**Kick-off: giant animatronic spider**

Theme parks and touring exhibitions keep asking us for a giant spider: smooth, hairless, gloss black, with a small front body, a big round abdomen and long thin legs. It stays in one place. A visitor trips a sensor, it moves for a short show, then it rests, all through opening hours. We expect to build 12 a year, to order. It sells in the middle of the market, so cost matters, but looks and reliability matter as much.

What it has to do:

- Measure at least 3.8 m over the leg tips, yet fit a bay 5 m by 4.5 m and stay under 1.8 m high.
- Weigh no more than 150 kg. With the legs off, it must pass a door 1 m wide and 2 m high.
- Lift all eight leg tips by at least 200 mm, nod the rear of the abdomen by at least 100 mm, sway the head through at least 15° and swing the palps. One leg stroke, up and down, takes 4 s at most. No tip may touch the floor.
- Take a visitor's push of 100 N on any leg tip and 200 N on the abdomen without lasting damage. Nobody climbs on it.
- Run unanchored in our yard. On show, the site gives us four M12 floor anchors and a fence 1 m beyond the tips.
- Leave no gap over 6 mm where the abdomen meets the front body, at any point of its travel.
- Stay within its travel if the controller fails, and give up if something blocks it.
- Live outdoors in rain and dust.
- Run from our control box: 24 V DC, 20 A, earth and a trigger signal, over a 5 m lead.
- Let a fitter reach every drive with the legs on.

We have a general fabrication shop with machining, sheet work, welding, model making, plastics, printing and painting. Outside firms supply castings, mouldings, electronics, bearings and drives.

**Design reasoning**

**What the long legs ask for**

The longest leg reaches 2.57 m from its hip, so the legs set most of the loads. I allow 55 N m of weight at a front hip, 35 at a middle one and 45 at a rear one. These are estimates. A 100 N push on the longest tip adds about 255 N m at the hip, several times the weight. The abdomen, at about 21 kg, hangs 505 mm behind its pivot: 21 × 9.81 × 0.505 = 104 N m.

**Who carries the weight**

The legs could stand on the floor. With four of them lifted, each of the others would carry 120 × 9.81 / 4 = 294 N. On the longest leg that acts 2.0 m beyond the knee, and 588 N m on a 38 × 1.2 mm tube (1,237 mm³) is 475 MPa, above the 355 MPa yield of S355. So a stand carries everything and the legs hang free.

The stand is a 940 × 610 mm frame of 50 × 2 mm square tube on four pine blocks. Two 33.7 × 3.2 mm posts, 305 mm apart, hold an 8 mm steel deck. A sideways push on the longest tip puts about 1 kN across a post: 1,000 × 252 / 2,139 = 118 MPa, even if only its foot is held.

**Eight legs from two motors**

A motor directly on each hip would need up to 55 N m, and a reversing drive relies on its controller to stop. Eight small crank drives would work, but they add six gearmotors with their channels and switches. I choose one shaft per side, carrying four eccentrics of 10.5 mm throw. Each works a 150 mm lever through an M10 rod. The shaft turns all the way round, so the linkage fixes the travel: ±asin(10.5/150) = ±4°.

The eccentrics are set in quarter turns, so the legs don't all pull together. In phase, the four hips would ask 170 × 10.5/150 = 11.9 N m. As set, the worse side asks √(90² + 80²) × 0.07 = 8.4 N m. An 80 W worm gearmotor gives 15 N m at 19 rpm, one stroke in 3.2 s. The worm holds the pose without power. An Oldham coupling takes up welding error between motor and shaft.

A clevis at the top of each rod lets it lean along the shaft without cocking the strap's bearing. If a rod fails, a rubber buffer under the deck catches the lever.

**Leg steel, thick to thin**

Each leg is four S355 tubes, 40 × 1.5, 38 × 1.2, 30 × 1.2 and 18 × 1.2 mm, with rigid joints. A 5 mm plate at each joint carries the bending from one diameter to the next. On the longest leg, 100 N in its worst direction gives 100 × 2,265 / 1,237 = 183 MPa at the knee and 100 × 1,509 / 752 = 201 MPa at the next joint. With the leg's own weight, both come to about 0.6 of yield.

A sideways push twists the rocker's 36 × 15 mm arm with 226 N m. That is about 109 MPa of shear, and with 84 MPa of bending it again makes about 0.6 of yield.

The leg slides over a 100 mm spigot. Two 10 mm spring pins take the twist and two M8 screws take up the play. Slits in the sponge give access, so the leg comes off for shipping.

At the hip, two oil-filled bronze bushes run on a hardened 16 mm sleeve clamped between two cheeks. Their centres are only 24 mm apart, so the sideways push loads each with 255 / 0.024 = 10.6 kN, or 41 MPa on average and more at the edges. The 96 mm bulb leaves little room to space them wider. So it stays open: the maker's static limit must exceed the edge pressure, or the bushes must be solid bronze.

**Nodding a metre-high abdomen**

A 40 × 3 mm boom swings on a 25 mm shaft in two pillow blocks. A 21 mm crank works it 300 mm from the pivot, so the weight asks 104 / 0.3 × 0.021 = 7.3 N m of a third 15 N m motor. A counterweight or spring would save torque that I already have, so there is none. A buffer catches the boom if its rod fails.

Four stays lead from a tube bolted to the boom's end to a rolled 30 × 3 mm steel keel behind the shell's seam. Each shell is held to it by fourteen M4 screws. Neutral silicone beds them, as thread-locker would crack the ABS.

**Head and palps**

The head turns on a 15 mm pin in two 6002 bearings. A 10 mm crank on a 58 mm lever sways it ±10°. The palps share an 8 mm shaft, and a 10 mm crank on a 39 mm lever swings them ±15°. The motors give 3 and 1.2 N m, which the levers raise to about 17 N m at the neck and 4.7 N m at the palps in mid-travel. I estimate the needs at under 3 and under 1 N m.

**Skins for twelve a year**

- **Legs and palps:** sponge, carved in halves on the router, glued round the steel and painted. Each half needs a flat split face and a groove for its core.
- **Front body and head:** 3 mm PA12, powder printed. Twelve sets don't repay moulds, and bosses, leg sockets and lap joints come free. The body's upper and lower skins are each split into quarters to fit the printer.
- **Abdomen:** too big to print sensibly. Two halves are vacuum-formed from 5 mm ABS, with 3° of draft at the seam. Laid-up glass fibre would need hand work on every shell.
- **Frame:** sawn tube and laser-cut plate, welded and painted. The deck's screw holes are drilled after welding, so distortion doesn't move them.

**The waist gap**

A sponge collar hides the joint but wouldn't stop a finger. Behind it sits a hard funnel, shaped to the body at both ends of the nod. By layout its gap stays between about 2.5 and 4.7 mm.

**Wiring**

The lead plugs in at the stand, and the harness climbs the rear post to a board under the deck. The board drives all five motors, so the lead needs only four cores. Current limits of 0.4, 1.3 and three times 3.3 A total 11.6 A. They also cap each large motor at 15 N m, which in mid-stroke is about 83 N at the longest tip before the leg's weight. The controller backs a motor off when its current rises above that of a free turn. Two cables cross the neck in a slack loop, and the legs carry none.

**Building and servicing it**

Stand, chassis and boom come first. Then follow the leg shafts, the hips with their rods, the motors and the head, and the bare mechanism is run. Hip covers, abdomen cage, legs and skins go on after that, with belly and lid last. Belly, lid, abdomen shells and carapace unscrew with the legs on, which bares the body's drives; the head shell opens over the palp motor.

**Check against the brief**

- **Size:** met. Over the whole travel it is at most about 4.38 m long, 3.95 m wide and 1.52 m high, at the raised left front leg.
- **Mass:** met on estimate. The budget is 120 kg, and the steel may bring it to 135 kg. Weigh the first one.
- **Door:** met. 0.83 m wide and about 1.41 m high with the legs off.
- **Motion:** met. The shortest legs lift 248 mm at the tip, the abdomen's rear moves 150 mm, the head sways 20°, the palps swing 30° and a stroke takes 3.2 s.
- **Floor clearance:** to be tested. The lowest tip clears by 34 mm before sag, and I estimate 15 to 28 mm of sag and play. If too little is left, longer leg rods raise the tips.
- **Pushes:** to be tested. The leg steel stays near 0.6 of yield, but the hip bushes, the gearboxes and the ABS need a trial. First, the maker must allow a standing load of √((90 + 210)² + 80²) × 0.07 = 22 N m on a leg gearbox, with the push on the right front tip, and (104 + 200 × 1.07) × 0.07 = 22 N m on the abdomen's. Both are rated at 15, so they may have to grow.
- **Standing free:** to be tested in motion. With the front blocks 150 mm further back, about 65 to 75 N on the longest tip would lift the rear ones, and the yard has no anchors. So the front blocks lie under the front rail, which adds 120 × 9.81 × 0.15 / 2.5 = 71 N. That makes about 136 to 146 N, above the 100 N push. In the yard, the spider could still fall on whoever leans harder on that leg. That needs a fence there too, or ballast on the rear rail, and isn't settled. On show, the four M12 anchors go through the blocks and rails.
- **Waist gap:** not shown. The layout's 4.7 mm leaves 1.3 mm under the limit for errors in welding, forming and printing. They have to be added up, and the gap gauged.
- **Controller failure:** met. Every drive is a full-turn crank.
- **Blocked drive:** to be tested. Each channel is to give up at an eighth of its current limit above a free turn, and a trial has to show whether that is right.
- **Rain and dust:** missed, and to be tested. The stand and the abdomen drain. Each post has a 6 mm hole under it, through the rail, as water would otherwise stay in the closed tube. But the collars aren't watertight, and the board needs a sealed case. Its room above the belly and beside the head motor has to be worked out, and so has the way in for eleven cables. The model doesn't have the case. The pine blocks, drawn bare, need a preservative.
- **Supply:** met, about 12 A of 20 A.
- **Service:** met.
- **Running all day:** not shown. I have to ask for the number of shows, then work out fatigue of the leg welds, wear of the hip bushes and heat in the motors.
- **Cost:** not costed. Drives, skins and forming tool have to be priced before release.

design.py (build123d, millimetres) builds the pieces and their assembly, and ends with product, the parts list, where each made piece names the folder of its shop programs. Part 1 of 4:

FILE: design.py
"""Giant animatronic spider: eight lifting legs, a nodding abdomen, a swaying head and two palps, worked by five worm gearmotors.

The spider faces -X, so its left side is -Y. Steel frame, carved sponge on the legs, hard shells on the body, all gloss black.
"""

import math
from collections import namedtuple
from functools import cache

from build123d import *


# ---------------------------------------------------------------- stand
TUBE, TUBE_WALL = 50, 2  # square tube of the stand and of the chassis spine
STAND_FRONT, STAND_LENGTH, STAND_WIDTH = -90, 940, 610
BLOCK_WIDTH, BLOCK_LENGTH, BLOCK_HEIGHT = 85, 130, 80
BLOCK_X, BLOCK_Y = (STAND_FRONT + TUBE / 2, STAND_FRONT + STAND_LENGTH - TUBE / 2), 255
BLOCK_SCREW_AT, BLOCK_SCREW, BLOCK_SCREW_LENGTH, BLOCK_PILOT, BLOCK_SCREW_WAY = 25, 5.5, 38, 4, 12  # on each side of the anchor
# It stands free under its own motion, and it takes about 136 N on the longest leg to lift the rear blocks. On show it is fenced 1 m beyond the tips, and
# the site's four M12 floor anchors go through the blocks, their nuts on the floor of the front and the rear rail, clear of the mitres
ANCHOR_Y, ANCHOR_HOLE, ANCHOR_WAY = 234, 14, 28
POST_X, POST_D, POST_WALL = (-65, 240), 33.7, 3.2
FLANGE, FLANGE_T, FLANGE_PITCH, POST_BOLT = 112, 8, 90, 8
SOCKET_Y, SOCKET_RISE, SOCKET_THREAD, SOCKET_PLATE, SOCKET_PLATE_T = -95, 19, 21, (44, 50), 3
EARTH_SCREW = (13, 42)  # on the socket plate
VENT = 6  # lets air and water out of welded hollows
STAND_TOP = BLOCK_HEIGHT + TUBE
RAIL_Y = (STAND_WIDTH - TUBE) / 2
STAND_MIDDLE = STAND_FRONT + STAND_LENGTH / 2

# ---------------------------------------------------------------- chassis
DECK_Z, DECK_T = 390, 8
DECK_TOP = DECK_Z + DECK_T
DECK_EDGE = [(-170, 36), (-170, 142), (-135, 166), (-80, 181), (-26, 202), (-10, 186), (20, 186), (34, 199), (88, 181), (144, 180), (184, 137), (204, 110), (204, 65), (322, 65)]
NOSE_R = 36
SPINE_FRONT, SPINE_REAR = -176, 690
SPINE_TOP = DECK_TOP + TUBE
BRIDGE_T, BRIDGE_BEND, BRIDGE_WIDTH, BRIDGE_HEIGHT, BRIDGE_FLANGE, BRIDGE_BOLT, BRIDGE_ARCH = 5, 8, 288, 107, 54, 32, 140
BRIDGE_FOOT, BRIDGE_KNEE = 216, 60  # it narrows toward the deck, to let the carapace by
BRIDGE_X = (-134, 170)  # the pillow blocks' middles
ROD_WINDOW, ROD_WINDOW_SHIFT = (58, 36), 9
GROMMET_AT, GROMMET_HOLE = (160, 48), 12
PLATE_T = 6  # motor plates and hip cheeks
SEAT_LENGTH, SEAT_WIDTH, SEAT_T = 144, 136, 5
LEG_MOTOR_X = 430
LEG_MOTOR_EDGE = [(25, 0), (100, 22), (122, 48), (122, 132), (28, 132), (28, 72)]  # y, and height over the spine
LUG_T, LUG_WIDTH, LUG_EYE = 15, 30, 35
CLEAR = {3: 3.4, 4: 4.5, 5: 5.5, 6: 6.6, 8: 9, 10: 11}  # clearance holes by thread
PITCH = {3: 0.5, 4: 0.7, 5: 0.8, 6: 1, 8: 1.25, 10: 1.5}
SINK = 2.24  # an ISO 10642 head, in thread diameters
LEAD_IN = 0.5

# ---------------------------------------------------------------- hips
HIP_Z = 360
# The pin is a hard, ground sleeve that an M10 bolt clamps between the cheeks: it can't turn, and it sets the fork's width, in welding too.
PIN_D, PIN_PLAY, PIN_BORE, PIN_BOLT_LENGTH, PIN_BOLT_THREAD = 16, 0.04, 10.2, 65, 26
HUB_D, HUB_BORE, HUB_LENGTH = 32, 20, 36
BUSH_LENGTH, BUSH_FLANGE, BUSH_FLANGE_T, BUSH_PRESS = 14, 24, 2, 0.04  # sintered bronze, filled with oil for life
CHEEK_IN = HUB_LENGTH / 2 + BUSH_FLANGE_T + 0.25  # half the gap between the cheeks
CHEEK_OUT = CHEEK_IN + PLATE_T
CHEEK_R, CHEEK_KNEE, CHEEK_SEAT, CHEEK_HEEL, CHEEK_TAB, TAB_PLAY = 16, 70, (84, 120), 18, 20, 0.3
LEVER, ROCKER_T, ROCKER_R, LEVER_R, ARM_WIDTH, ARM_LENGTH = 150, 15, 24, 12, 36, 50
SPIGOT_D, SPIGOT_BORE, SPIGOT_LENGTH, SPIGOT_SHOULDER, SPIGOT_SCREW_AT = 36.6, 20, 100, 10, 50
SPIGOT_PINS, SPRING_PIN, SPRING_PIN_WALL, SPRING_PIN_LENGTH = (20, 80), 10, 2, 45  # ISO 8752, tight in tube and spigot: they take the leg's twist without play
SOCKET_AT = ARM_LENGTH + SPIGOT_SHOULDER  # where the femur begins
BUFFER_D, BUFFER_T, BUFFER_STUD, BUFFER_AT = 20, 10, 7, 92

# ---------------------------------------------------------------- legs
# Length and slope, near mid-stroke, of femur, patella with tibia, metatarsus and tarsus.
SHAPES = {
    "Left front": ((1105, 60.5), (980, 3), (1150, -40.5), (430, -67)),
    "Right front": ((1105, 60.5), (890, -8), (905, -49.5), (365, -74.5)),
    "Middle": ((870, 66.5), (845, 3), (855, -54), (365, -77)),
    "Rear": ((870, 60.5), (905, 0.5), (890, -44), (365, -76.5)),
}
LOW, HIGH = -2.4, 3.3  # how the legs stand before they sag, in degrees from the slopes above
TIP_RAISE, REAR_RAISE = 0.3, 0.7
# The hip's x and y; the leg's heading from straight ahead; the side of the lever that the rod is on; its eccentric's quarter turns.
Leg = namedtuple("Leg", "number name shape side x y heading tilt rod_side quarter")
FRONT_HIP, SECOND_HIP, THIRD_HIP, REAR_HIP = (-215, 165, 20), (-81, 262, 67.5), (84, 262, 107.5), (223, 212, 137)
LEGS = [
    Leg(1, "left front leg", "Left front", -1, *FRONT_HIP, HIGH, 1, 2),
    Leg(2, "left second leg", "Middle", -1, *SECOND_HIP, LOW + TIP_RAISE, -1, 1),
    Leg(3, "left third leg", "Middle", -1, *THIRD_HIP, LOW, -1, 0),
    Leg(4, "left rear leg", "Rear", -1, *REAR_HIP, LOW + TIP_RAISE, -1, 1),
    Leg(5, "right front leg", "Right front", 1, *FRONT_HIP, LOW + TIP_RAISE, -1, 0),
    Leg(6, "right second leg", "Middle", 1, *SECOND_HIP, LOW, 1, 1),
    Leg(7, "right third leg", "Middle", 1, *THIRD_HIP, LOW, 1, 0),
    Leg(8, "right rear leg", "Rear", 1, *REAR_HIP, LOW + REAR_RAISE, 1, 1),
]
FEMUR, TIBIA, METATARSUS, TARSUS = range(4)
HAND = 100  # N: a visitor's push on any leg's tip, which the steel bears at 0.6 of its yield
CORES = ((40, 1.5), (38, 1.2), (30, 1.2), (18, 1.2))  # steel tube and wall of each segment
KNUCKLE_T, KNUCKLE_D, KNUCKLE_VENT = 5, (56, 52, 38), 6  # the plates that carry the bending from one tube's size to the next lie in the knuckles' grooves
KNEE_MITRE, ANKLE_MITRE = 31, 13  # on the outer segment, so that the legs can share patella and tarsus
PATELLA, PATELLA_SLANT = 195, 35
TIP_COVER = 40  # sponge beyond the end of the steel
SPONGE_RUN_OUT = 35  # how far the cuts run on past the ends of a sponge's outline
# Diameters of the sponge along each segment: shares of its length for the long ones, millimetres for the short.
FEMUR_GIRTH = ((0.04, 80), (0.25, 86), (0.6, 82), (1.04, 70))
PATELLA_GIRTH = ((-30, 62), (30, 72), (125, 85), (190, 84), (230, 78))
TIBIA_GIRTH = ((0.16, 76), (0.6, 70), (1.04, 63))
METATARSUS_GIRTH = ((-0.04, 61), (0.45, 57), (0.8, 53), (0.93, 53), (1.02, 56))
TARSUS_GIRTH = ((-0.03, 46), (0.04, 50), (0.12, 50), (0.3, 41), (0.48, 33), (0.72, 29))
TIP_D = 26
HEAD_POCKET, PIN_POCKET = (16, 26), (12, 24)  # diameter and depth; the sponge is slit over them to take a leg off for shipping
BULB_R, NECK_R, SKIN = 48, 40, 3  # the bulb at the root of each leg; wall of printed shells
BULB_WINDOW, BULB_WINDOW_AT = (46, 56), 116.5  # for cheeks and lever, and its angle from the femur

# ---------------------------------------------------------------- leg drives
PillowBlock = namedtuple("PillowBlock", "bore length width foot centre bolts housing ring ring_width")
UCP204 = PillowBlock(20, 127, 38, 14, 33.3, 95, 64, 29.6, 31)
UCP205 = PillowBlock(25, 140, 38, 15, 36.5, 105, 69, 34, 34)
SHAFT_Y, SHAFT_Z = 80, DECK_TOP + BRIDGE_HEIGHT + UCP204.centre
SHAFT_D, SHAFT_PLAY, SHAFT_FRONT, SHAFT_STEP, SHAFT_REAR = 20, 0.04, -156, 367, 389
ROD_LEAN, SHAFT_PARKED = 10, -45  # the rods' mean lean from upright; where the shafts stand from the rods' top centre
THROW = 10.5
Key = namedtuple("Key", "width length seat way")  # DIN 6885 A: depth of the seat in the shaft and of the way in the hub
SHAFT_KEY, MOTOR_KEY = Key(6, 28, 3.5, 2.8), Key(5, 18, 3, 2.3)
RACE_BORE, RACE_D, RACE_WIDTH, RACE_BALL = 50, 72, 12, 61  # sealed ball bearing 61910
RACE_PRESS = 0.01  # light, to leave the thin rings their play: a shoulder and a circlip locate each
Circlip = namedtuple("Circlip", "groove width thickness edge lug")  # the groove's diameter and width; the clip's thickness, the diameter of its free edge, and its lugs' height
SHAFT_CLIP, BORE_CLIP, CLIP_LUGS = Circlip(47, 2.15, 2, 57, 6.9), Circlip(75, 2.65, 2.5, 63, 7.8), 18  # DIN 471 50 x 2 behind the bearing, DIN 472 72 x 2.5 ahead of it
ECCENTRIC_COLLAR, ECCENTRIC_COLLAR_T, ECCENTRIC_NOSE = 55, 15, 6
STRAP_D, STRAP_T, STRAP_LIP, STRAP_FLOOR, STRAP_EYE, STRAP_TAIL, STRAP_TAIL_WIDTH = 88, 20, 67, 3, 62, 72, 9.7
Clevis = namedtuple("Clevis", "bore size slot nose throat reach shank")  # DIN 71752; nose, throat and reach count from the pin
CLEVIS = Clevis(10, 20, 10, 12, 20, 40, 18)  # it lets the rod lean along the shaft, so that nothing cocks the strap's bearing
CLEVIS_PIN_HEAD, CLEVIS_PIN_HEAD_T, CLEVIS_PIN_LENGTH, CLEVIS_GRIP, CLEVIS_GROOVE, CLEVIS_CLIP_T = 14, 2, 25, 20.3, 8, 1
LEG_ROD_LENGTH = 70
RodEnd = namedtuple("RodEnd", "bore ball ball_width head head_width reach shank thread nut")  # ISO 12240-4, series K
SI10, SI6 = RodEnd(10, 19, 14, 28, 10.5, 43, 17.5, 20, 5), RodEnd(6, 12.7, 9, 20, 6.75, 30, 12, 12, 3)
SPACER_D, SPACER, LONG_SPACER, SMALL_SPACER_D = 14, 3, 8, 9
COUPLING_D, COUPLING_HUB, COUPLING_DISC, COUPLING_TENON, COUPLING_SCREW_AT = 45, 22, 16, (10, 6), 8  # Oldham: it takes up 3 mm and 3 degrees of welding error
# Worm gearmotors: gearbox behind and ahead of the shaft, its width and depth, the can's size and offset, the shaft, and the tapped holes.
Motor = namedtuple("Motor", "tail nose width depth can_d can_length offset shaft shaft_length screw holes")
BIG_PCD = 65
BIG_MOTOR = Motor(40, 50, 80, 58, 63, 125, 30, 14, 25, 6, [(a * BIG_PCD / 8 ** 0.5, b * BIG_PCD / 8 ** 0.5) for a in (-1, 1) for b in (-1, 1)])
HEAD_MOTOR = Motor(18, 40, 40, 36, 34, 65, 0, 8, 18, 4, [(x, y) for x in (-11, 31) for y in (-14, 14)])
PALP_MOTOR = Motor(15, 31, 32, 26, 25, 32, 0, 8, 14, 3, [(x, y) for x in (-9, 24) for y in (-9, 9)])
MOTOR_SOCKET, MOTOR_PLUG, MOTOR_SOCKET_AT, MOTOR_PLUG_DEPTH = (16, 22, 12), (12, 18, 24), 20, 10  # on the large motors' cans, from their ends
SHAFT_FLAT = 1  # depth of the flat on the small motors' shafts
SWITCH_LENGTH, SWITCH_WIDTH, SWITCH_T, SWITCH_HOLES, SWITCH_GAP = 30, 18, 10, ((20, -5), (20, 5)), 1.2
COUPLING_FLAG = 31  # radius of the screw head that the leg shafts' switches sense

# ---------------------------------------------------------------- abdomen
ABDOMEN_X, ABDOMEN_Z = 790, 790
# Its outline in the middle plane: radii every 20 degrees, from the rear over the top.
ABDOMEN_RADII = (567, 530, 529, 548, 573, 597, 630, 630, 605, 605, 660, 675, 522, 446, 440, 515, 660, 630)
ABDOMEN_HALF_WIDTH, ABDOMEN_EGG = 410, 0.12  # and how much wider it grows toward the rear, per mm
ABDOMEN_DRAFT = 3  # at the seam
ABDOMEN_SHEET, ABDOMEN_WALL = 5, 3.5
GLUE_LINE = 0.15
WAIST_TILT = 22  # the opening's plane leans forward, through the pivot
DRAIN_X, DRAIN_Y, DRAIN_D = (440, 1150), -24, 8  # beside the keel, at the belly's two low places
SPINNERET_X, SPINNERET_Z, SPINNERET_GIRTH = 1252, 298, ((0, 22), (10, 46), (28, 80), (66, 120))
PIVOT_X, PIVOT_Z, PIVOT_D, PIVOT_LENGTH, PIVOT_BLOCK_Y = 285, SPINE_TOP + SEAT_T + UCP205.centre, 25, 136, 48
BOOM, BOOM_WALL, BOOM_SLOPE, BOOM_HEEL, BOOM_LENGTH = 40, 3, 30, 26, 472
BOOM_FLANGE, BOOM_FLANGE_PITCH, CAGE_SPINE = 100, 72, 240
LUG_DROP, ROD_LUG_AT, STOP_AT, STOP_GAP = 40, 300, 205, 19
ABDOMEN_RANGE = [-4.4, 3.7]
ABDOMEN_THROW, ABDOMEN_ROD, ABDOMEN_ROD_LENGTH = 21, 120, 65
CRANK_T, CRANK_HUB_R, CRANK_PIN_R = 15, 20, 13
STOP_POST_D = 20
ABDOMEN_PUSH = (1100, -100, 790)  # over and beside this point a visitor leans on it
ABDOMEN_PLATE = (-48, 72, 48)  # from, to and top, measured from the crank's shaft
# The keel is a rolled steel band behind the whole seam. Both shells are screwed to it, and four stays carry it. Bearings count as the outline's radii do.
KEEL_WIDTH, KEEL_T, KEEL_GAP = 30, 3, 0.2
KEEL_STATIONS = (-133, -127, *range(-120, -59, 20), *range(-55, -29, 5), -20, -10, *range(0, 61, 20), *range(80, 161, 10), 178)  # where it is fitted to the shell
KEEL_SCREWS, KEEL_SCREW_Y, KEEL_SCREW_SUNK = (-129, -105, -80, -55, -30, -10, 15, 40, 62, 84, 107, 130, 153, 175), 10, 0.2
Stay = namedtuple("Stay", "at bearing")  # where it leaves the cage's spine, and which way
FRONT_STAY, TOP_STAY, LOWER_STAY, REAR_STAY = Stay(110, 170), Stay(200, 100), Stay(70, -90), Stay(200, -30)
STAY, STAY_WALL, STAY_GAP = 25, 1.5, 0.1
WAIST_COLLAR_T, WAIST_COLLAR_SQUEEZE, WAIST_GUARD_T, WAIST_GUARD_GAP = 20, 1.5, 3, 2.7

# ---------------------------------------------------------------- front body
# Sections: x, half width, underside, top
THORAX = [(-218, 128, 340, 664, 495), (-170, 166, 326, 667, 450), (-115, 192, 317, 672, 426), (-50, 208, 312, 678, 418), (20, 212, 310, 680, 416),
          (90, 205, 312, 680, 420), (160, 186, 321, 674, 436), (225, 152, 338, 654, 468), (290, 128, 352, 634, 490), (362, 117, 376, 626, 492)]  # under the waist it curves about the pivot
THORAX_FULL = (2.5, 2.7)  # above and below the widest line: 2 is an ellipse, more is squarer
COXA = ((20, 42), (160, 34))  # the leg-root bulges: distance from the hip, radius
SOCKET_GAP, FEMUR_ROOM = 2, 5  # round each bulb, and the femur's greatest lift in degrees
POST_HOLE, HARNESS_X, HARNESS_SLOT = 37, 213, (46, 11)  # too narrow for a finger
THORAX_SEAM_X = 5  # the printer takes it in quarters
LAP, LAP_PLAY, LAP_SPANS = 10, 0.3, ((-212, -156), (166, 356))  # tongues behind the carapace's seams, ahead of and behind the lid
BELLY_END = 275  # ahead of the abdomen, so that the belly comes off alone
LID, LID_SCREWS = (310, 244, 50), ((-80, 113), (90, 113))  # over the leg shafts: length, width and corner
LID_GAP, LID_SEAT, LID_PAD_D, LID_LUG_D, LID_LUG_T, LID_SUNK = 0.5, 5, 12, 40, 10, 0.3
INSERT_D, INSERT_LENGTH = 5, 8  # heat-set, M4
BELLY_SEAM = [(-300, HIP_Z), (240, HIP_Z), (290, PIVOT_Z), (400, PIVOT_Z)]
LEDGES, LEDGE_T = ((-122, -92, 162), (-14, 24, 172), (100, 130, 166)), 6  # from x, to x, inner edge
BELLY_BOSSES, BOSS_D, BOSS_SEAT = ((-150, 62), (-12, 84), (84, 84), (190, 88), (312, 40)), 16, 8  # the last holds the waist trough
CARAPACE_BOSSES, CARAPACE_BOSS_T = ((-104, 165), (112, 168)), 12  # screwed from under the deck
HIP_PAD_AT, HIP_PAD_T, HIP_PAD_D, HIP_PAD_TOP = 49, 8, 73, 28
NECK_COLLAR_T, NECK_COLLAR_GAP = 10, 3

# ---------------------------------------------------------------- head
HEAD = [(-195, 106, 368, 640, 505), (-218, 112, 360, 648, 505), (-250, 112, 363, 650, 506), (-282, 105, 376, 646, 508), (-312, 92, 400, 634, 512),
        (-336, 73, 430, 612, 516), (-354, 50, 462, 582, 519), (-364, 25, 494, 548, 521), (-367, 7, 514, 529, 521.5)]
HEAD_FULL = (2.3, 2.5)
JAW_X, JAW_Y, JAW_Z, JAW_LEAN = -338, 36, 362, 8  # tip of each chelicera
JAW_GIRTH = ((0, 26), (18, 46), (60, 64), (110, 68), (150, 52))
FANG_D, FANG_TIP, FANG_R, FANG_SWEEP, FANG_STEM, FANG_STEM_D = 20, 6, 22, 95, 6, 10
EYE_CENTRE = (-270, 0, 540)
LARGE_EYES, LARGE_EYE_D = ((15, 22),), 30  # bearing and elevation from the eye centre, each side
SMALL_EYES, SMALL_EYE_D = ((14, 43), (43, 22), (50, 42)), 20
EYE_SINK, EYE_STEM, EYE_STEM_D = 1.8, 3, 8
PALP_X, PALP_Y, PALP_Z = -330, 100, 510
PALP_SHAPE = ((95, -52), (290, -89))
PALP_ROOT_D, PALP_ROOT_GIRTH, PALP_TIP_D = 40, ((50, 39), (108, 36)), 26
PALP_GIRTH = ((-12, 35), (25, 37), (70, 37), (110, 35), (135, 29), (160, 34), (185, 28), (212, 32), (245, 31))  # three beaded segments
NECK_X, NECK_PIN, NECK_PIN_PLAY, NECK_SHOULDER, NECK_STUB, NECK_THREAD = -215, 15, 0.01, 20, 14, 18
NECK_WASHER_T, NECK_FLOAT = 4, 0.2  # the lower seat is that much deeper, so that the nut doesn't load the balls
NECK_RACE_D, NECK_RACE_T, NECK_RACE_INNER = 32, 9, 20.4  # sealed ball bearing 6002
HOUSING_D, HOUSING_LENGTH, HOUSING_PILOT, HOUSING_PILOT_T, HOUSING_FLANGE, HOUSING_FLANGE_T, HOUSING_BORE, HOUSING_PCD = 42, 40, 38, 3, 68, 6, 28, 55
HOUSING_Z = DECK_TOP - HOUSING_PILOT_T
FRAME_Z, FRAME_T, FRAME_BEND, FRAME_HALF, FRAME_FRONT, FRAME_REAR = 449, 4, 4, 40, -305, -198
FRAME_WALLS, FRAME_EYE_R, FRAME_ARM_ROOT = {1: (-268, 492), -1: (-228, 573)}, 13, (-288, 476)  # rear edge and top of each wall
FRAME_MOTOR_WIDTH, LEVER_POST_D, LEVER_POST_STUB = 46, 12, 8
HEAD_SCREWS, TAPPING_PILOT = ((-280, -18), (-280, 18)), 3.3
CROWN_SCREWS, CROWN_SEAT = ((-262, -100), (-262, 100)), 6
HEAD_LEVER, HEAD_LEVER_R, HEAD_CRANK_AT, HEAD_ROD_LENGTH = 58, 10, (40, 48), 215
SMALL_THROW, SMALL_CRANK_T, SMALL_HUB_R, SMALL_PIN_R, CRANK_GAP = 10, 8, 10, 8, 2
HEAD_RANGE, PALP_RANGE = [-10.2, 9.8], [-14.3, 15.7]
PALP_LEVER, PALP_ROD, PALP_ROD_LENGTH = 39, 80, 40
PALP_SHAFT, PALP_SHAFT_PLAY, PALP_FLAT, PALP_GROOVE, PALP_CLIP_T = 8, 0.06, 10, 6, 0.7
PALP_BUSH_D, PALP_BUSH_LENGTH, PALP_BUSH_FLANGE, PALP_BUSH_FLANGE_T, PALP_BUSH_PRESS = 12, 7, 16, 2, 0.03
COLLAR_D, COLLAR_T, WIRE, PALP_WIRE_BEND = 20, 16, 6, 9

# ---------------------------------------------------------------- motion board
BOARD_LENGTH, BOARD_WIDTH, BOARD_T, BOARD_CORNER, BOARD_INSET, BOARD_SPACER, BOARD_SPACER_D = 160, 90, 1.6, 3, 5, 8, 6
BOARD_AT, BOARD_HOLE = (88, -22), 3.2
CHANNEL_X, MOTOR_ROW, SWITCH_ROW, SUPPLY_AT = (-58, -32, -6, 20, 46), 38, -39, (68, -5)  # palps, head, right legs, abdomen, left legs
MOTOR_CONNECTOR, SWITCH_CONNECTOR, SUPPLY_CONNECTOR = (12, 8.6, 22), (10, 5.8, 10), (22, 27.4, 8.6)  # header and plug together
LEAD_D, MOTOR_CABLE_D, THIN_CABLE_D, EARTH_D, CABLE_BEND = 9, 6, 4, 3, 3.2  # the bends' radius counts in diameters
LEAD_RUN = ((235, -420), (130, -900), (10, -1500))  # the first of its 5 m over the floor to the control box
TIE_WIDTH, TIE_T, TIE_HEAD, POST_TIE_Z, SPINE_TIES = 4.8, 1.3, 6, 205, (375, 470)
HARNESS_TURN, CABLE_PLAY = 214, 0.3  # where the harness lies round the rear post


# ================================================================ geometry that several pieces share
def sin(degrees):
    return math.sin(math.radians(degrees))


def cos(degrees):
    return math.cos(math.radians(degrees))


def tan(degrees):
    return math.tan(math.radians(degrees))


def frame(origin, z_dir, x_dir=None):
    """A place: its origin, where its Z points and, if it matters, its X."""
    return Plane(Vector(origin), x_dir=x_dir, z_dir=Vector(z_dir)).location


def point(place, x=0, y=0, z=0):
    return (place * Pos(x, y, z)).position


def way(place, x=0, y=0, z=0):
    return point(place, x, y, z) - place.position


FLIP = Rot(180, 0, 0)
BOTTOM = (Align.CENTER, Align.CENTER, Align.MIN)
TOP = (Align.CENTER, Align.CENTER, Align.MAX)


def both_sides(edge):
    """A closed outline from its half, mirrored about the first axis."""
    return [*edge, *[(a, -b) for a, b in reversed(edge)]]


def turned(outline):
    """A round piece about Z, from its half section (radius, z)."""
    with BuildPart() as piece:
        with BuildSketch(Plane.XZ):
            Polygon(*outline, align=None)
        revolve(axis=Axis.Z)
    return piece.part


def mirrored(piece, plane):
    with BuildPart() as other:
        add(mirror(piece, about=plane, mode=Mode.PRIVATE))
    return other.part


def hit(solid, start, direction):
    """Where a ray from inside a solid leaves it, and the normal there."""
    start, direction = Vector(start), Vector(direction)
    ahead = [found for found in solid.find_intersection_points(Axis(start, direction)) if (found[0] - start).dot(direction) > 0]
    return min(ahead, key=lambda found: (found[0] - start).length)


def arcs_through(points):
    """Inside BuildLine: a chain of arcs, each through three of an odd number of points."""
    for k in range(0, len(points) - 2, 2):
        ThreePointArc(*points[k:k + 3])


def between_arcs(outer, inner):
    """A sketch of the band between two open chains of arcs."""
    with BuildSketch() as band:
        with BuildLine():
            arcs_through(outer)
            arcs_through(inner)
            Line(outer[0], inner[0])
            Line(outer[-1], inner[-1])
        make_face()
    return band.sketch


def closed_spline(points):
    return Wire([Edge.make_spline(points, periodic=True, parameters=list(range(len(points) + 1)))])


def inside_of(body, wall, ends, around, along):
    """A second loft, one wall inside a lofted body, between two ends: each a plane, and whether the body is open there."""
    outside = body.faces().sort_by(SortBy.AREA)[-1]
    rows = [[outside.position_at(u / around, v / along) - outside.normal_at(u / around, v / along) * wall for u in range(around)] for v in range(along + 1)]
    for k, inner, (end, is_open) in zip((0, -1), (1, -2), ends):
        slides = [p - q if is_open else end.z_dir for p, q in zip(rows[k], rows[inner])]
        rows[k] = [p - slide * (end.to_local_coords(p).Z / slide.dot(end.z_dir)) for p, slide in zip(rows[k], slides)]
    return Solid.make_loft([closed_spline(row) for row in rows])


def hull(rows, full, wall=0.0):
    """A smooth body along X through oval sections. With a wall: the room inside it, which runs out past an open end."""
    sections = []
    for x, half, low, high, widest in rows:
        points = []
        for turn in range(45, 405, 15):
            rise, power = (high - widest, full[0]) if sin(turn) > 0 else (widest - low, full[1])
            reach = (abs(cos(turn)) ** power + abs(sin(turn)) ** power) ** (-1 / power)
            points.append(Vector(x, half * reach * cos(turn), widest + rise * reach * sin(turn)))
        sections.append(closed_spline(points))
    body = Solid.make_loft(sections)
    ends = [(x, math.copysign(wall, x - rows[1][0]), half > 10 * SKIN) for x, half, *_ in (rows[0], rows[-1])]
    ends = [(Plane.YZ.offset(x + out if is_open else x - out), is_open) for x, out, is_open in ends]
    return inside_of(body, wall, ends, 48, 20) if wall else body


def spindle(girth, wall=0.0):
    """A round body about Z through rows of (z, diameter), with flat ends. With a wall: the room inside."""
    points = [(d / 2 - 1.2 * wall, z) for z, d in girth]
    points[0], points[-1] = (points[0][0] + wall / 2, points[0][1] + wall), (points[-1][0], points[-1][1] - wall)
    with BuildPart() as body:
        with BuildSketch(Plane.XZ):
            with BuildLine():
                Spline(*points)
                Polyline(points[-1], (0, points[-1][1]), (0, points[0][1]), points[0])
            make_face()
        revolve(axis=Axis.Z)
    return body.part


# ================================================================ where the limbs stand
def hip(leg):
    """On the chassis, at a hip: X outward along the leg, Y up, and the leg lifts about Z."""
    outward = Vector(-cos(leg.heading), leg.side * sin(leg.heading), 0)
    return frame((leg.x, leg.side * leg.y, HIP_Z), outward.cross(Vector(0, 0, 1)), outward)


def rocker(leg):
    return hip(leg) * Rot(0, 0, leg.tilt)


def along_limb(shape, k):
    """In a limb's plane, at the start of its segment k, X along that segment."""
    return Pos(sum(length * cos(slope) for length, slope in shape[:k]), sum(length * sin(slope) for length, slope in shape[:k])) * Rot(0, 0, shape[k][1])


def segment(leg, k):
    return rocker(leg) * along_limb(SHAPES[leg.shape], k)


def mitres(shape, k):
    """The mitres at the start and the end of a leg's segment k."""
    bends = [a[1] - b[1] for a, b in zip(SHAPES[shape], SHAPES[shape][1:])]
    starts = (0, KNEE_MITRE, bends[1] / 2, ANKLE_MITRE)
    return starts[k], bends[k] - starts[k + 1] if k < TARSUS else 0


def cuts(shape, k):
    """Where segment k begins and ends, each as (distance, mitre), leaving room for the knuckle plates."""
    length, (first, last) = SHAPES[shape][k][0], mitres(shape, k)
    start = SOCKET_AT if k == FEMUR else KNUCKLE_T / 2 / cos(first)
    end = length - TIP_COVER if k == TARSUS else length - KNUCKLE_T / 2 / cos(last)
    return (start, first), (end, last)


def mitred_plan(start, end, reach):
    """Seen in the limb's plane, what lies between two cuts; the outside of the bends is +Y."""
    (a, first), (b, last) = start, end
    return [(a + reach * tan(first), -reach), (b - reach * tan(last), -reach), (b + reach * tan(last), reach), (a - reach * tan(first), reach)]


PALP_AXLE = frame((PALP_X, 0, PALP_Z), (0, 1, 0), (-1, 0, 0))  # X forward, Y up
PALPS = [PALP_AXLE * Pos(0, 0, side * PALP_Y) for side in (-1, 1)]
PALP_MITRE = (PALP_SHAPE[0][1] - PALP_SHAPE[1][1]) / 2

# ================================================================ sponge on the limbs
# girth: rows of (x, diameter). start, end: (x, mitre), or None for a round end. core: its diameter, and where it starts and ends if that is inside the sponge.
# pockets: rows of (x, diameter, depth). swollen: the outline is one curve, not a row of tapers.
Sponge = namedtuple("Sponge", "girth start end core pockets swollen", defaults=[(), False])


def leg_sponge(shape, k):
    length, (start, end), core = SHAPES[shape][k][0], cuts(shape, k), CORES[k][0]
    girth = [(share * length, d) for share, d in (FEMUR_GIRTH, TIBIA_GIRTH, METATARSUS_GIRTH, TARSUS_GIRTH)[k]]
    if k == FEMUR:
        return Sponge(girth, start, end, (core, None, None), [(SOCKET_AT + SPIGOT_SCREW_AT, *HEAD_POCKET), *[(SOCKET_AT + at, *PIN_POCKET) for at in SPIGOT_PINS]])
    if k == TARSUS:
        return Sponge([*girth, (length - TIP_D / 2, TIP_D)], start, None, (core, None, end[0]))
    return Sponge(girth, (PATELLA, -PATELLA_SLANT) if k == TIBIA else start, end, (core, None, None))


PATELLA_SPONGE = Sponge(PATELLA_GIRTH, cuts("Middle", TIBIA)[0], (PATELLA, PATELLA_SLANT), (CORES[TIBIA][0], None, None), swollen=True)
PALP_ROOT_SPONGE = Sponge([(0, PALP_ROOT_D), *PALP_ROOT_GIRTH], None, (PALP_SHAPE[0][0], PALP_MITRE), (WIRE, 0, None),
                          [(0, COLLAR_D + 1, COLLAR_T / 2 + 0.5), (0, PALP_SHAFT + 2, PALP_ROOT_D / 2)])
PALP_SPONGE = Sponge([*PALP_GIRTH, (PALP_SHAPE[1][0] - PALP_TIP_D / 2, PALP_TIP_D)], (0, PALP_MITRE), None, (WIRE, None, PALP_SHAPE[1][0] - TIP_COVER), swollen=True)


def sponge_outline(sponge):
    """The line that, turned about X, gives the sponge's outside."""
    points = [(x, d / 2) for x, d in sponge.girth]
    (x0, r0), (x1, r1) = points[0], points[-1]
    with BuildLine(mode=Mode.PRIVATE) as outline:
        if not sponge.start:
            CenterArc((x0, 0), r0, 180, -90)
        (Spline if sponge.swollen else Polyline)(*points)
        if not sponge.end:
            CenterArc((x1, 0), r1, 90, -90)
    return outline.edges().sort_by(Axis.X)


def sponge_half(sponge, side):
    """The half of a segment's sponge on the side of +Z (1) or -Z (-1)."""
    outline, (core, core_start, core_end) = sponge_outline(sponge), sponge.core
    box = Curve(outline).bounding_box()
    first, last = box.min.X - SPONGE_RUN_OUT, box.max.X + SPONGE_RUN_OUT
    with BuildPart() as half:
        with BuildSketch():
            with BuildLine():
                add(outline)
                (x0, d0), (x1, d1) = sponge.girth[0], sponge.girth[-1]
                Polyline(*([(x0, d0 / 2), (x0, 0)] if sponge.start else [(x0 - d0 / 2, 0)]), *([(x1, 0), (x1, d1 / 2)] if sponge.end else [(x1 + d1 / 2, 0)]))
            make_face()
        revolve(axis=Axis.X, revolution_arc=180)
        with BuildSketch(Plane.XY.offset(-1)):
            Polygon(*mitred_plan(sponge.start or (first, 0), sponge.end or (last, 0), BULB_R), align=None)
        extrude(amount=BULB_R + 1, mode=Mode.INTERSECT)
        a, b = first if core_start is None else core_start, last if core_end is None else core_end
        with BuildSketch():  # bed of the steel core
            with Locations(((a + b) / 2, 0)):
                SlotCenterToCenter(b - a, core)
            split(bisect_by=Plane.XZ)
        revolve(axis=Axis.X, mode=Mode.SUBTRACT)
        for x, d, depth in sponge.pockets:
            with Locations((x, 0, 0)):
                Cylinder(d / 2, 2 * depth + (2 if 2 * depth >= sponge.girth[0][1] else 0), mode=Mode.SUBTRACT)
    return half.part if side > 0 else mirrored(half.part, Plane.XY)


def make_left_front_femur_sponge_a():
    return sponge_half(leg_sponge("Left front", FEMUR), 1)


def make_left_front_femur_sponge_b():
    return sponge_half(leg_sponge("Left front", FEMUR), -1)


def make_right_front_femur_sponge_a():
    return sponge_half(leg_sponge("Right front", FEMUR), 1)


def make_right_front_femur_sponge_b():
    return sponge_half(leg_sponge("Right front", FEMUR), -1)


def make_middle_femur_sponge_a():
    return sponge_half(leg_sponge("Middle", FEMUR), 1)


def make_middle_femur_sponge_b():
    return sponge_half(leg_sponge("Middle", FEMUR), -1)


def make_rear_femur_sponge_a():
    return sponge_half(leg_sponge("Rear", FEMUR), 1)


def make_rear_femur_sponge_b():
    return sponge_half(leg_sponge("Rear", FEMUR), -1)


def make_left_front_tibia_sponge_a():
    return sponge_half(leg_sponge("Left front", TIBIA), 1)


def make_left_front_tibia_sponge_b():
    return sponge_half(leg_sponge("Left front", TIBIA), -1)


def make_right_front_tibia_sponge_a():
    return sponge_half(leg_sponge("Right front", TIBIA), 1)


def make_right_front_tibia_sponge_b():
    return sponge_half(leg_sponge("Right front", TIBIA), -1)


def make_middle_tibia_sponge_a():
    return sponge_half(leg_sponge("Middle", TIBIA), 1)


def make_middle_tibia_sponge_b():
    return sponge_half(leg_sponge("Middle", TIBIA), -1)


def make_rear_tibia_sponge_a():
    return sponge_half(leg_sponge("Rear", TIBIA), 1)


def make_rear_tibia_sponge_b():
    return sponge_half(leg_sponge("Rear", TIBIA), -1)


def make_left_front_metatarsus_sponge_a():
    return sponge_half(leg_sponge("Left front", METATARSUS), 1)


def make_left_front_metatarsus_sponge_b():
    return sponge_half(leg_sponge("Left front", METATARSUS), -1)


def make_right_front_metatarsus_sponge_a():
    return sponge_half(leg_sponge("Right front", METATARSUS), 1)


def make_right_front_metatarsus_sponge_b():
    return sponge_half(leg_sponge("Right front", METATARSUS), -1)


def make_middle_metatarsus_sponge_a():
    return sponge_half(leg_sponge("Middle", METATARSUS), 1)


def make_middle_metatarsus_sponge_b():
    return sponge_half(leg_sponge("Middle", METATARSUS), -1)


def make_rear_metatarsus_sponge_a():
    return sponge_half(leg_sponge("Rear", METATARSUS), 1)


def make_rear_metatarsus_sponge_b():
    return sponge_half(leg_sponge("Rear", METATARSUS), -1)


def make_patella_sponge_a():
    return sponge_half(PATELLA_SPONGE, 1)


def make_patella_sponge_b():
    return sponge_half(PATELLA_SPONGE, -1)


def make_tarsus_sponge_a():
    return sponge_half(leg_sponge("Middle", TARSUS), 1)


def make_tarsus_sponge_b():
    return sponge_half(leg_sponge("Middle", TARSUS), -1)


def make_long_tarsus_sponge_a():
    return sponge_half(leg_sponge("Left front", TARSUS), 1)


def make_long_tarsus_sponge_b():
    return sponge_half(leg_sponge("Left front", TARSUS), -1)


def make_palp_root_sponge_a():
    return sponge_half(PALP_ROOT_SPONGE, 1)


def make_palp_root_sponge_b():
    return sponge_half(PALP_ROOT_SPONGE, -1)


def make_palp_sponge_a():
    return sponge_half(PALP_SPONGE, 1)


def make_palp_sponge_b():
    return sponge_half(PALP_SPONGE, -1)


@cache
def make_hip_cover_a():
    """Half of the bulb at a leg's root; X runs along the femur."""
    with BuildPart() as cover:
        with BuildSketch():
            Circle(BULB_R)
            Rectangle(SOCKET_AT, 2 * NECK_R, align=(Align.MIN, Align.CENTER))
            Circle(BULB_R - SKIN, mode=Mode.SUBTRACT)
            Rectangle(SOCKET_AT - 2 * SKIN, 2 * (NECK_R - SKIN), align=(Align.MIN, Align.CENTER), mode=Mode.SUBTRACT)
            Rectangle(SOCKET_AT, CORES[FEMUR][0] + 0.2, align=(Align.MIN, Align.CENTER), mode=Mode.SUBTRACT)
            split(bisect_by=Plane.XZ, keep=Keep.BOTTOM)
        revolve(axis=Axis.X, revolution_arc=180)
        with Locations(Rot(0, 0, BULB_WINDOW_AT)):
            Box(2 * BULB_R, *BULB_WINDOW, align=(Align.MIN, Align.CENTER, Align.CENTER), mode=Mode.SUBTRACT)
    return cover.part


def make_hip_cover_b():
    return mirrored(make_hip_cover_a(), Plane.XY)


def make_hip_pad():
    with BuildPart() as pad:
        with BuildSketch():
            Circle(HIP_PAD_D / 2)
            Rectangle(2 * CHEEK_OUT, 2 * CHEEK_R, mode=Mode.SUBTRACT)
            split(bisect_by=Plane.XZ.offset(-HIP_PAD_TOP))
            split(bisect_by=Plane.YZ)
        extrude(amount=HIP_PAD_T / 2, both=True)
    return pad.part


# ================================================================ the lid
def flush_lid(outside, inside, window, seats):
    """The piece of a skin that lies in a window, with a flat pad under each countersunk screw. The seats lie on the skin, Z outward."""
    with BuildPart() as lid:
        add(window)
        add(outside, mode=Mode.INTERSECT)
        add(inside, mode=Mode.SUBTRACT)
        with Locations(*lifted(seats, -LID_SEAT)):
            Cylinder(LID_PAD_D / 2, LID_SEAT - SKIN / 2, align=BOTTOM)
        drilled([bore for at in lifted(seats, -LID_SUNK) for bore in (Bore(at, CLEAR[4], LID_SEAT, sink=SINK * 4), Bore(at * Pos(0, 0, 1), SINK * 4, 1))])
    return lid.part


def insert_bores(seats):
    return [Bore(at, INSERT_D, LID_LUG_T + 1) for at in lifted(seats, -LID_SEAT)]


# ================================================================ skin of the front body
LID_AT = Pos(THORAX_SEAM_X, 0, THORAX[0][3] - TUBE)


@cache
def thorax_hull(wall=0.0):
    return hull(THORAX, THORAX_FULL, wall)


@cache
def lid_seats():
    return [frame(*hit(thorax_hull(), (x, side * y, SHAFT_Z), Z)) for side in SIDES for x, y in LID_SCREWS]


def lid_window(grow=0.0):
    with BuildPart() as window:
        with BuildSketch(Plane(LID_AT)):
            RectangleRounded(LID[0] + 2 * grow, LID[1] + 2 * grow, LID[2] + grow)
        extrude(amount=ABDOMEN_HALF_WIDTH)
    return window.part


def make_lid():
    return flush_lid(thorax_hull(), thorax_hull(SKIN), lid_window(-LID_GAP), lid_seats())


def inward(leg, distance):
    """On a coxa's axis, Z toward the body."""
    return hip(leg) * Pos(-distance, 0, 0) * Rot(0, -90, 0)


@cache
def thorax_side():
    """The whole left side: hull and four coxae, hollow, with a socket for each leg's bulb and lugs for the lid."""
    ((mouth, wide), (root, narrow)), seats = COXA, lid_seats()[:len(LID_SCREWS)]
    with BuildPart() as opening:
        add(lid_window())
        with Locations(*lifted(seats, -LID_SEAT)):
            Cylinder(LID_LUG_D / 2 + 1, LID_LUG_T + 1, align=TOP, mode=Mode.SUBTRACT)
    with BuildPart() as room:
        add(thorax_hull(SKIN))
        with Locations(*[inward(leg, mouth - SKIN) for leg in LEGS[:4]]):
            Cone(wide - SKIN, narrow - SKIN, root - mouth, align=BOTTOM)
        for x0, x1, y in LEDGES:  # they rest on the deck
            with Locations((x0, -y, DECK_TOP)):
                Box(x1 - x0, TUBE, LEDGE_T, align=(Align.MIN, Align.MAX, Align.MIN), mode=Mode.SUBTRACT)
        with Locations(*[(x, -y, DECK_Z) for x, y in BELLY_BOSSES]):
            Cylinder(BOSS_D / 2, FLANGE, align=TOP, mode=Mode.SUBTRACT)
        with Locations(*[(x, -y, DECK_TOP) for x, y in CARAPACE_BOSSES]):
            Cylinder(BOSS_D / 2, CARAPACE_BOSS_T, align=BOTTOM, mode=Mode.SUBTRACT)
    with BuildPart() as side:
        add(thorax_hull())
        with Locations(*[inward(leg, mouth) for leg in LEGS[:4]]):
            Cone(wide, narrow, root - mouth, align=BOTTOM)
        add(room.part, mode=Mode.SUBTRACT)
        split(bisect_by=Plane.XZ, keep=Keep.TOP)
        with Locations(*lifted(seats, -LID_SEAT - LID_LUG_T)):
            Cylinder(LID_LUG_D / 2, LID_LUG_T + SKIN, align=BOTTOM)
        add(opening.part, mode=Mode.SUBTRACT)
        drilled(insert_bores(seats) + [Bore(at, INSERT_D, INSERT_LENGTH + 2) for at in CARAPACE_INSERTS[:len(CARAPACE_BOSSES)]])
        for leg in LEGS[:4]:
            with Locations(hip(leg) * Rot(0, 0, SHAPES[leg.shape][FEMUR][1] + FEMUR_ROOM) * Rot(0, 90, 0)):  # the femur at its highest
                Sphere(BULB_R + SOCKET_GAP, mode=Mode.SUBTRACT)
                Cylinder(NECK_R + SOCKET_GAP, 3 * BULB_R, align=BOTTOM, mode=Mode.SUBTRACT)
        for x, y in BELLY_BOSSES:
            with Locations((x, -y, DECK_Z)):
                Cylinder(CLEAR[5] / 2, 2 * BOSS_SEAT, align=TOP, mode=Mode.SUBTRACT)
            with Locations((x, -y, DECK_Z - BOSS_SEAT)):
                Cylinder(BOSS_D / 2 - SKIN, FLANGE, align=TOP, mode=Mode.SUBTRACT)
        with BuildSketch(Plane.XY.offset(DECK_Z)):  # the posts, and the harness ahead of the rear one
            with Locations(*[(x, 0) for x in POST_X]):
                Circle(POST_HOLE / 2)
            with Locations((HARNESS_X, 0)):
                SlotOverall(*HARNESS_SLOT, rotation=90)
        extrude(amount=-FLANGE, mode=Mode.SUBTRACT)
    return side.part


@cache
def thorax_piece(upper, front):
    """A quarter of the left side. The belly's screw bosses rise past the seam."""
    with BuildPart() as below:
        with BuildSketch(Plane.XZ):
            Polygon(*BELLY_SEAM, (BELLY_SEAM[-1][0], 0), (BELLY_SEAM[0][0], 0), align=None)
        extrude(amount=STAND_WIDTH, both=True)
        with Locations(*[(x, -y, DECK_TOP) for x, y in BELLY_BOSSES]):
            Cylinder(BOSS_D / 2 + 1, FLANGE, align=TOP)
    with BuildPart() as piece:
        add(thorax_side())
        add(below.part, mode=Mode.SUBTRACT if upper else Mode.INTERSECT)
        split(bisect_by=Plane.YZ.offset(THORAX_SEAM_X), keep=Keep.BOTTOM if front else Keep.TOP)
    return piece.part


def tongue(place, turns):
    """A strip behind a seam in the plane of a place: grown on the skin on the side of -Z, it reaches under the skin on the other."""
    with BuildPart() as strip:
        for outer, reach in ((SKIN / 2, -LAP), (-LAP_PLAY, LAP)):
            edges = [outline_in(place * Pos(0, 0, LAP / 2), thorax_hull(SKIN), turns, grow) for grow in (outer, -LAP_PLAY - SKIN)]
            extrude(Plane(place) * between_arcs(*edges), amount=reach, dir=way(place, z=1))
    return strip.part


def ridge_tongue(start, end):
    """Along the top of the left half, between two X."""
    place = frame(((start + end) / 2, 0, DECK_TOP), Y, Z)
    ridge = [hit(thorax_hull(SKIN), (start + (end - start) * k / 12, 0, DECK_TOP), Z)[0] - place.position for k in range(13)]
    return tongue(place, [math.degrees(math.atan2(at.X, at.Z)) for at in ridge])


@cache
def front_carapace():
    """Its tongue, from the deck up to the lid, is glued under the rear quarter."""
    with BuildPart() as quarter:
        add(thorax_piece(upper=True, front=True))
        add(tongue(frame((THORAX_SEAM_X, 0, DECK_TOP), X, Z), range(30, 87, 7)))
    return quarter.part


def make_left_front_carapace():
    with BuildPart() as quarter:
        add(front_carapace())
        add(ridge_tongue(*LAP_SPANS[0]))
    return quarter.part


def make_left_rear_carapace():
    with BuildPart() as quarter:
        add(thorax_piece(upper=True, front=False))
        add(ridge_tongue(*LAP_SPANS[1]))
    return quarter.part


def make_left_front_belly():
    return thorax_piece(upper=False, front=True)


def make_left_rear_belly():
    with BuildPart() as belly:
        add(thorax_piece(upper=False, front=False))
        split(bisect_by=Plane.YZ.offset(BELLY_END), keep=Keep.BOTTOM)
    return belly.part


def make_waist_trough():
    """The underside of the waist, which stays on when the belly comes off."""
    with BuildPart() as trough:
        add(thorax_piece(upper=False, front=False))
        split(bisect_by=Plane.YZ.offset(BELLY_END + LID_GAP), keep=Keep.TOP)
        mirror(about=Plane.XZ)
    return trough.part


def make_right_front_carapace():
    return mirrored(front_carapace(), Plane.XZ)


def make_right_rear_carapace():
    return mirrored(thorax_piece(upper=True, front=False), Plane.XZ)


def make_right_front_belly():
    return mirrored(make_left_front_belly(), Plane.XZ)


def make_right_rear_belly():
    return mirrored(make_left_rear_belly(), Plane.XZ)


def outline_in(place, solid, turns, grow=0.0):
    """Points of a solid's section in the plane of a place, seen from its origin."""
    reach = [(hit(solid, place.position, way(place, cos(turn), sin(turn)))[0] - place.position).length + grow for turn in turns]
    return [(r * cos(turn), r * sin(turn)) for r, turn in zip(reach, turns)]


def widest(places, solid, turns, grow):
    """The same for several planes, taking the outermost point each way."""
    return [max(points, key=lambda p: math.hypot(*p)) for points in zip(*[outline_in(place, solid, turns, grow) for place in places])]


NECK_COLLAR_AT = frame((THORAX[0][0], 0, THORAX[0][4]), (-1, 0, 0), (0, 0, 1))


def make_neck_collar():
    turns = [k * 7.5 for k in range(25)]
    outer = outline_in(NECK_COLLAR_AT * Pos(0, 0, -LEAD_IN), thorax_hull(), turns)
    inner = widest([NECK_COLLAR_AT, NECK_COLLAR_AT * Pos(0, 0, NECK_COLLAR_T)], head_hull(), turns, NECK_COLLAR_GAP)
    with BuildPart() as collar:
        extrude(between_arcs(outer, inner), amount=NECK_COLLAR_T / 2, both=True)
    return collar.part


# ================================================================ skin of the head
JAWS = [Pos(JAW_X, side * JAW_Y, JAW_Z) * Rot(0, JAW_LEAN, 0) for side in (-1, 1)]
FANGS = [jaw * Rot(0, 0, -side * 60) * FLIP for jaw, side in zip(JAWS, (-1, 1))]  # they curve inward and back


@cache
def head_hull(wall=0.0):
    return hull(HEAD, HEAD_FULL, wall)


@cache
def eyes(rows):
    """The seat of each eye, Z outward."""
    found = [hit(head_hull(), EYE_CENTRE, (-cos(up) * cos(round_), side * cos(up) * sin(round_), sin(up))) for round_, up in rows for side in (-1, 1)]
    return [frame(at - normal * EYE_SINK, normal) for at, normal in found]


@cache
def head_shell():
    with BuildPart() as room:
        add(head_hull(SKIN))
        with Locations(*JAWS):
            add(spindle(JAW_GIRTH, SKIN))
        with Locations(*[(x, y, FRAME_Z) for x, y in HEAD_SCREWS]):  # bosses up to the head frame
            Cylinder(BOSS_D / 2 - 2, FRAME_Z - HEAD[1][2], align=TOP, mode=Mode.SUBTRACT)
        with Locations(*[(x, y, PALP_Z) for x, y in CROWN_SCREWS]):
            Cylinder(BOSS_D / 2, 2 * FLANGE, mode=Mode.SUBTRACT)
        for rows, d in ((LARGE_EYES, LARGE_EYE_D), (SMALL_EYES, SMALL_EYE_D)):
            with Locations(*eyes(rows)):
                Cylinder(d / 2 + 1.5, 2 * (EYE_STEM + 1), mode=Mode.SUBTRACT)
    with BuildPart() as shell:
        add(head_hull())
        with Locations(*JAWS):
            add(spindle(JAW_GIRTH))
        add(room.part, mode=Mode.SUBTRACT)
        with Locations(PALP_AXLE):
            Cylinder(PALP_SHAFT / 2 + 1, 2 * PALP_Y, mode=Mode.SUBTRACT)
    return shell.part

def make_head_crown():
    with BuildPart() as crown:
        add(head_shell())
        split(bisect_by=Plane.XY.offset(PALP_Z), keep=Keep.TOP)
        with Locations(*[(x, y, PALP_Z) for x, y in CROWN_SCREWS]):
            Cylinder(TAPPING_PILOT / 2, 4 * CROWN_SEAT, mode=Mode.SUBTRACT)
        for rows, d in ((LARGE_EYES, LARGE_EYE_D), (SMALL_EYES, SMALL_EYE_D)):
            with Locations(*eyes(rows)):
                Cylinder(d / 2 + 0.3, 2 * SKIN, align=BOTTOM, mode=Mode.SUBTRACT)
                Cylinder(EYE_STEM_D / 2 + 0.15, 4 * EYE_STEM, mode=Mode.SUBTRACT)
    return crown.part


def make_head_jaw():
    with BuildPart() as jaw:
        add(head_shell())
        split(bisect_by=Plane.XY.offset(PALP_Z), keep=Keep.BOTTOM)
        with Locations(*JAWS):
            Cylinder(FANG_STEM_D / 2 + 0.15, 2 * FANG_STEM, mode=Mode.SUBTRACT)
        with Locations(*[(x, y, FRAME_Z) for x, y in HEAD_SCREWS]):
            Cylinder(TAPPING_PILOT / 2, 2 * BOSS_D, mode=Mode.SUBTRACT)
        with Locations(*[(x, y, PALP_Z - CROWN_SEAT) for x, y in CROWN_SCREWS]):
            Cylinder(CLEAR[4] / 2, 2 * CROWN_SEAT, align=BOTTOM, mode=Mode.SUBTRACT)
            Cylinder(BOSS_D / 2 - SKIN, FLANGE, align=TOP, mode=Mode.SUBTRACT)
    return jaw.part


def eye(d):
    with BuildPart() as piece:
        with BuildSketch(Plane.XZ):
            with BuildLine():
                Polyline((0, EYE_SINK + d / 3), (0, -EYE_STEM), (EYE_STEM_D / 2, -EYE_STEM), (EYE_STEM_D / 2, 0), (d / 2, 0), (d / 2, EYE_SINK))
                TangentArc((0, EYE_SINK + d / 3), (d / 2, EYE_SINK), tangent=(1, 0))
            make_face()
        revolve(axis=Axis.Z)
    return piece.part


def make_large_eye():
    return eye(LARGE_EYE_D)


def make_small_eye():
    return eye(SMALL_EYE_D)


def make_fang():
    with BuildPart() as fang:
        for share in (0, 0.25, 0.5, 0.75, 1):
            with BuildSketch(Plane(Pos(FANG_R, 0, 0) * Rot(0, share * FANG_SWEEP, 0) * Pos(-FANG_R, 0, 0))):
                Circle((FANG_D + (FANG_TIP - FANG_D) * share ** 1.3) / 2)
        loft()
        Cylinder(FANG_STEM_D / 2, FANG_STEM, align=TOP)
    return fang.part


# ================================================================ skin of the abdomen
# The left half is built about the pivot: X square to the waist's opening, Y up along it, Z out of the seam.
WAIST = frame((PIVOT_X, 0, PIVOT_Z), (0, -1, 0), (cos(WAIST_TILT), 0, sin(WAIST_TILT)))


@cache
def abdomen_hull():
    """The outside of the left half, running a little past the seam. Toward the flank the outline shrinks and becomes round."""
    mean, sections, first = sum(ABDOMEN_RADII) / len(ABDOMEN_RADII), [], len(ABDOMEN_RADII) * 200 // 360
    for rise in range(-7, 90, 8):
        size, points = cos(ABDOMEN_DRAFT + rise * (1 - ABDOMEN_DRAFT / 90)) / cos(ABDOMEN_DRAFT), []
        for k in range(first, first + len(ABDOMEN_RADII)):
            turn, r = 360 * k / len(ABDOMEN_RADII), (mean + (ABDOMEN_RADII[k % len(ABDOMEN_RADII)] - mean) * size) * size
            across = (ABDOMEN_HALF_WIDTH + ABDOMEN_EGG * r * cos(turn)) * sin(rise)
            points.append(point(WAIST.inverse(), ABDOMEN_X + r * cos(turn), -across, ABDOMEN_Z + r * sin(turn)))
        sections.append(closed_spline(points))
    return Solid.make_loft(sections)


@cache
def abdomen_room():
    """The same, one wall further in: the surface of the forming tool."""
    seam, flank = abdomen_hull().faces().filter_by(GeomType.PLANE).sort_by(Axis.Z)
    return inside_of(abdomen_hull(), ABDOMEN_WALL, [(Plane(seam), False), (Plane(flank).offset(-ABDOMEN_WALL), False)], 72, 16)


@cache
def abdomen_shell():
    with BuildPart() as shell:
        add(abdomen_hull().split(Plane.XY.offset(GLUE_LINE / 2)))
        add(abdomen_room(), mode=Mode.SUBTRACT)
        split(bisect_by=Plane.YZ)
    return shell.part


def on_keel(bearing, y=-KEEL_WIDTH / 2):
    """Where the inside of the shell lies over the keel's edge: in the middle plane, Z outward and X the way the bearings count."""
    at, normal = hit(WAIST * abdomen_room(), (ABDOMEN_X, y, ABDOMEN_Z), (cos(bearing), 0, sin(bearing)))
    return frame((at.X, 0, at.Z), (normal.X, 0, normal.Z), (-normal.Z, 0, normal.X))


@cache
def keel_screws(side):
    """The heads of one shell's screws, square to its skin and a little under it."""
    skin = [hit(WAIST * abdomen_hull(), at.position - Y * KEEL_SCREW_Y, way(at, z=1)) for at in map(on_keel, KEEL_SCREWS)]
    return [frame((at.X, side * KEEL_SCREW_Y, at.Z), (normal.X, -side * normal.Y, normal.Z)) * Pos(0, 0, -KEEL_SCREW_SUNK) for at, normal in skin]


def shell_bores():
    """The left shell's drains and countersunk screw holes."""
    floors = [hit(WAIST * abdomen_room(), (x, DRAIN_Y, ABDOMEN_Z), -Z)[0] for x in DRAIN_X]
    drains = [Bore(WAIST.inverse() * frame(at - Z * DRAIN_D, -Z), DRAIN_D, 2 * DRAIN_D) for at in floors]
    return drains + [Bore(WAIST.inverse() * at, CLEAR[4], ABDOMEN_SHEET, sink=SINK * 4 + 2) for at in lifted(keel_screws(-1), 1)]


@cache
def make_left_abdomen_shell():
    with BuildPart() as shell:
        add(abdomen_shell())
        drilled(shell_bores())
    return shell.part


def make_right_abdomen_shell():
    return mirrored(make_left_abdomen_shell(), Plane.XY)


SPINNERET_AT = Pos(SPINNERET_X, 0, SPINNERET_Z)


@cache
def make_left_spinneret_half():
    """Half a blunt cone whose back takes the shape of the abdomen; it parts where the shells do."""
    with BuildPart() as half:
        add(spindle(SPINNERET_GIRTH).rotate(Axis.Z, 90))
        split(bisect_by=Plane.XZ)
        add(SPINNERET_AT.inverse() * WAIST * abdomen_hull(), mode=Mode.SUBTRACT)
    return half.part


def make_right_spinneret_half():
    return mirrored(make_left_spinneret_half(), Plane.XZ)


WAIST_COLLAR_AT = WAIST * frame((0, 0, 0), (1, 0, 0), (0, 1, 0))  # X up, Y to the left, Z into the abdomen


def make_waist_collar():
    turns = [k * 7.5 for k in range(25)]
    outer = outline_in(WAIST_COLLAR_AT, WAIST * abdomen_hull(), turns, WAIST_COLLAR_SQUEEZE)
    inner = widest([WAIST_COLLAR_AT, WAIST_COLLAR_AT * Pos(0, 0, -WAIST_COLLAR_T)], thorax_hull(), turns, SOCKET_GAP)
    with BuildPart() as collar:
        extrude(between_arcs(outer, inner), amount=WAIST_COLLAR_T / 2, both=True)
    return collar.part


WAIST_GUARD_AT = Pos(PIVOT_X, 0, PIVOT_Z) * Rot(0, WAIST_TILT, 0)  # aslant, it fits the printer


@cache
def make_left_waist_guard():
    # Half a funnel behind the collar. Above, its mouth stands over the pivot; below, the body curves about it. So the gap stays under 5 all round
    rims, room, sections = lifted([WAIST_COLLAR_AT], WAIST_COLLAR_T / 2 + GLUE_LINE), WAIST * abdomen_room(), []
    rims += lifted(rims, WAIST_GUARD_T)
    for turn in [k * 7.5 for k in range(25)]:
        near, far = [point(rim, *outline_in(rim, room, [turn], -GLUE_LINE)[0]) for rim in rims]
        mouth = rims[0] * Rot(0, -WAIST_TILT * max(cos(turn), 0), 0)
        swung = [BOOM_AT * Rot(0, 0, lift) * BOOM_AT.inverse() * mouth for lift in (0, *ABDOMEN_RANGE)]
        lip = point(mouth, *widest(swung, thorax_hull(), [turn], WAIST_GUARD_GAP)[0])
        sections.append(Wire.make_polygon([point(WAIST_GUARD_AT.inverse(), *corner) for corner in (near, far, lip + far - near, lip)]))
    return Solid.make_loft(sections)


def make_right_waist_guard():
    return mirrored(make_left_waist_guard(), Plane.XZ)


# ================================================================ where the mechanism stands
X, Y, Z = Vector(1, 0, 0), Vector(0, 1, 0), Vector(0, 0, 1)
SIDES = (-1, 1)
CORNERS = [(a, b) for a in SIDES for b in SIDES]


def pointing(origin, target, z_near):
    """A place whose X points at a target, with its Z as near as may be to a direction."""
    x_dir = (Vector(target) - origin).normalized()
    return frame(origin, z_near - x_dir * z_near.dot(x_dir), x_dir)


def leg_shaft(side):
    """Z along the shaft toward the abdomen, X through its first keyseat."""
    turn = side * ROD_LEAN + SHAFT_PARKED
    return frame((0, side * SHAFT_Y, SHAFT_Z), X, (0, -sin(turn), cos(turn)))
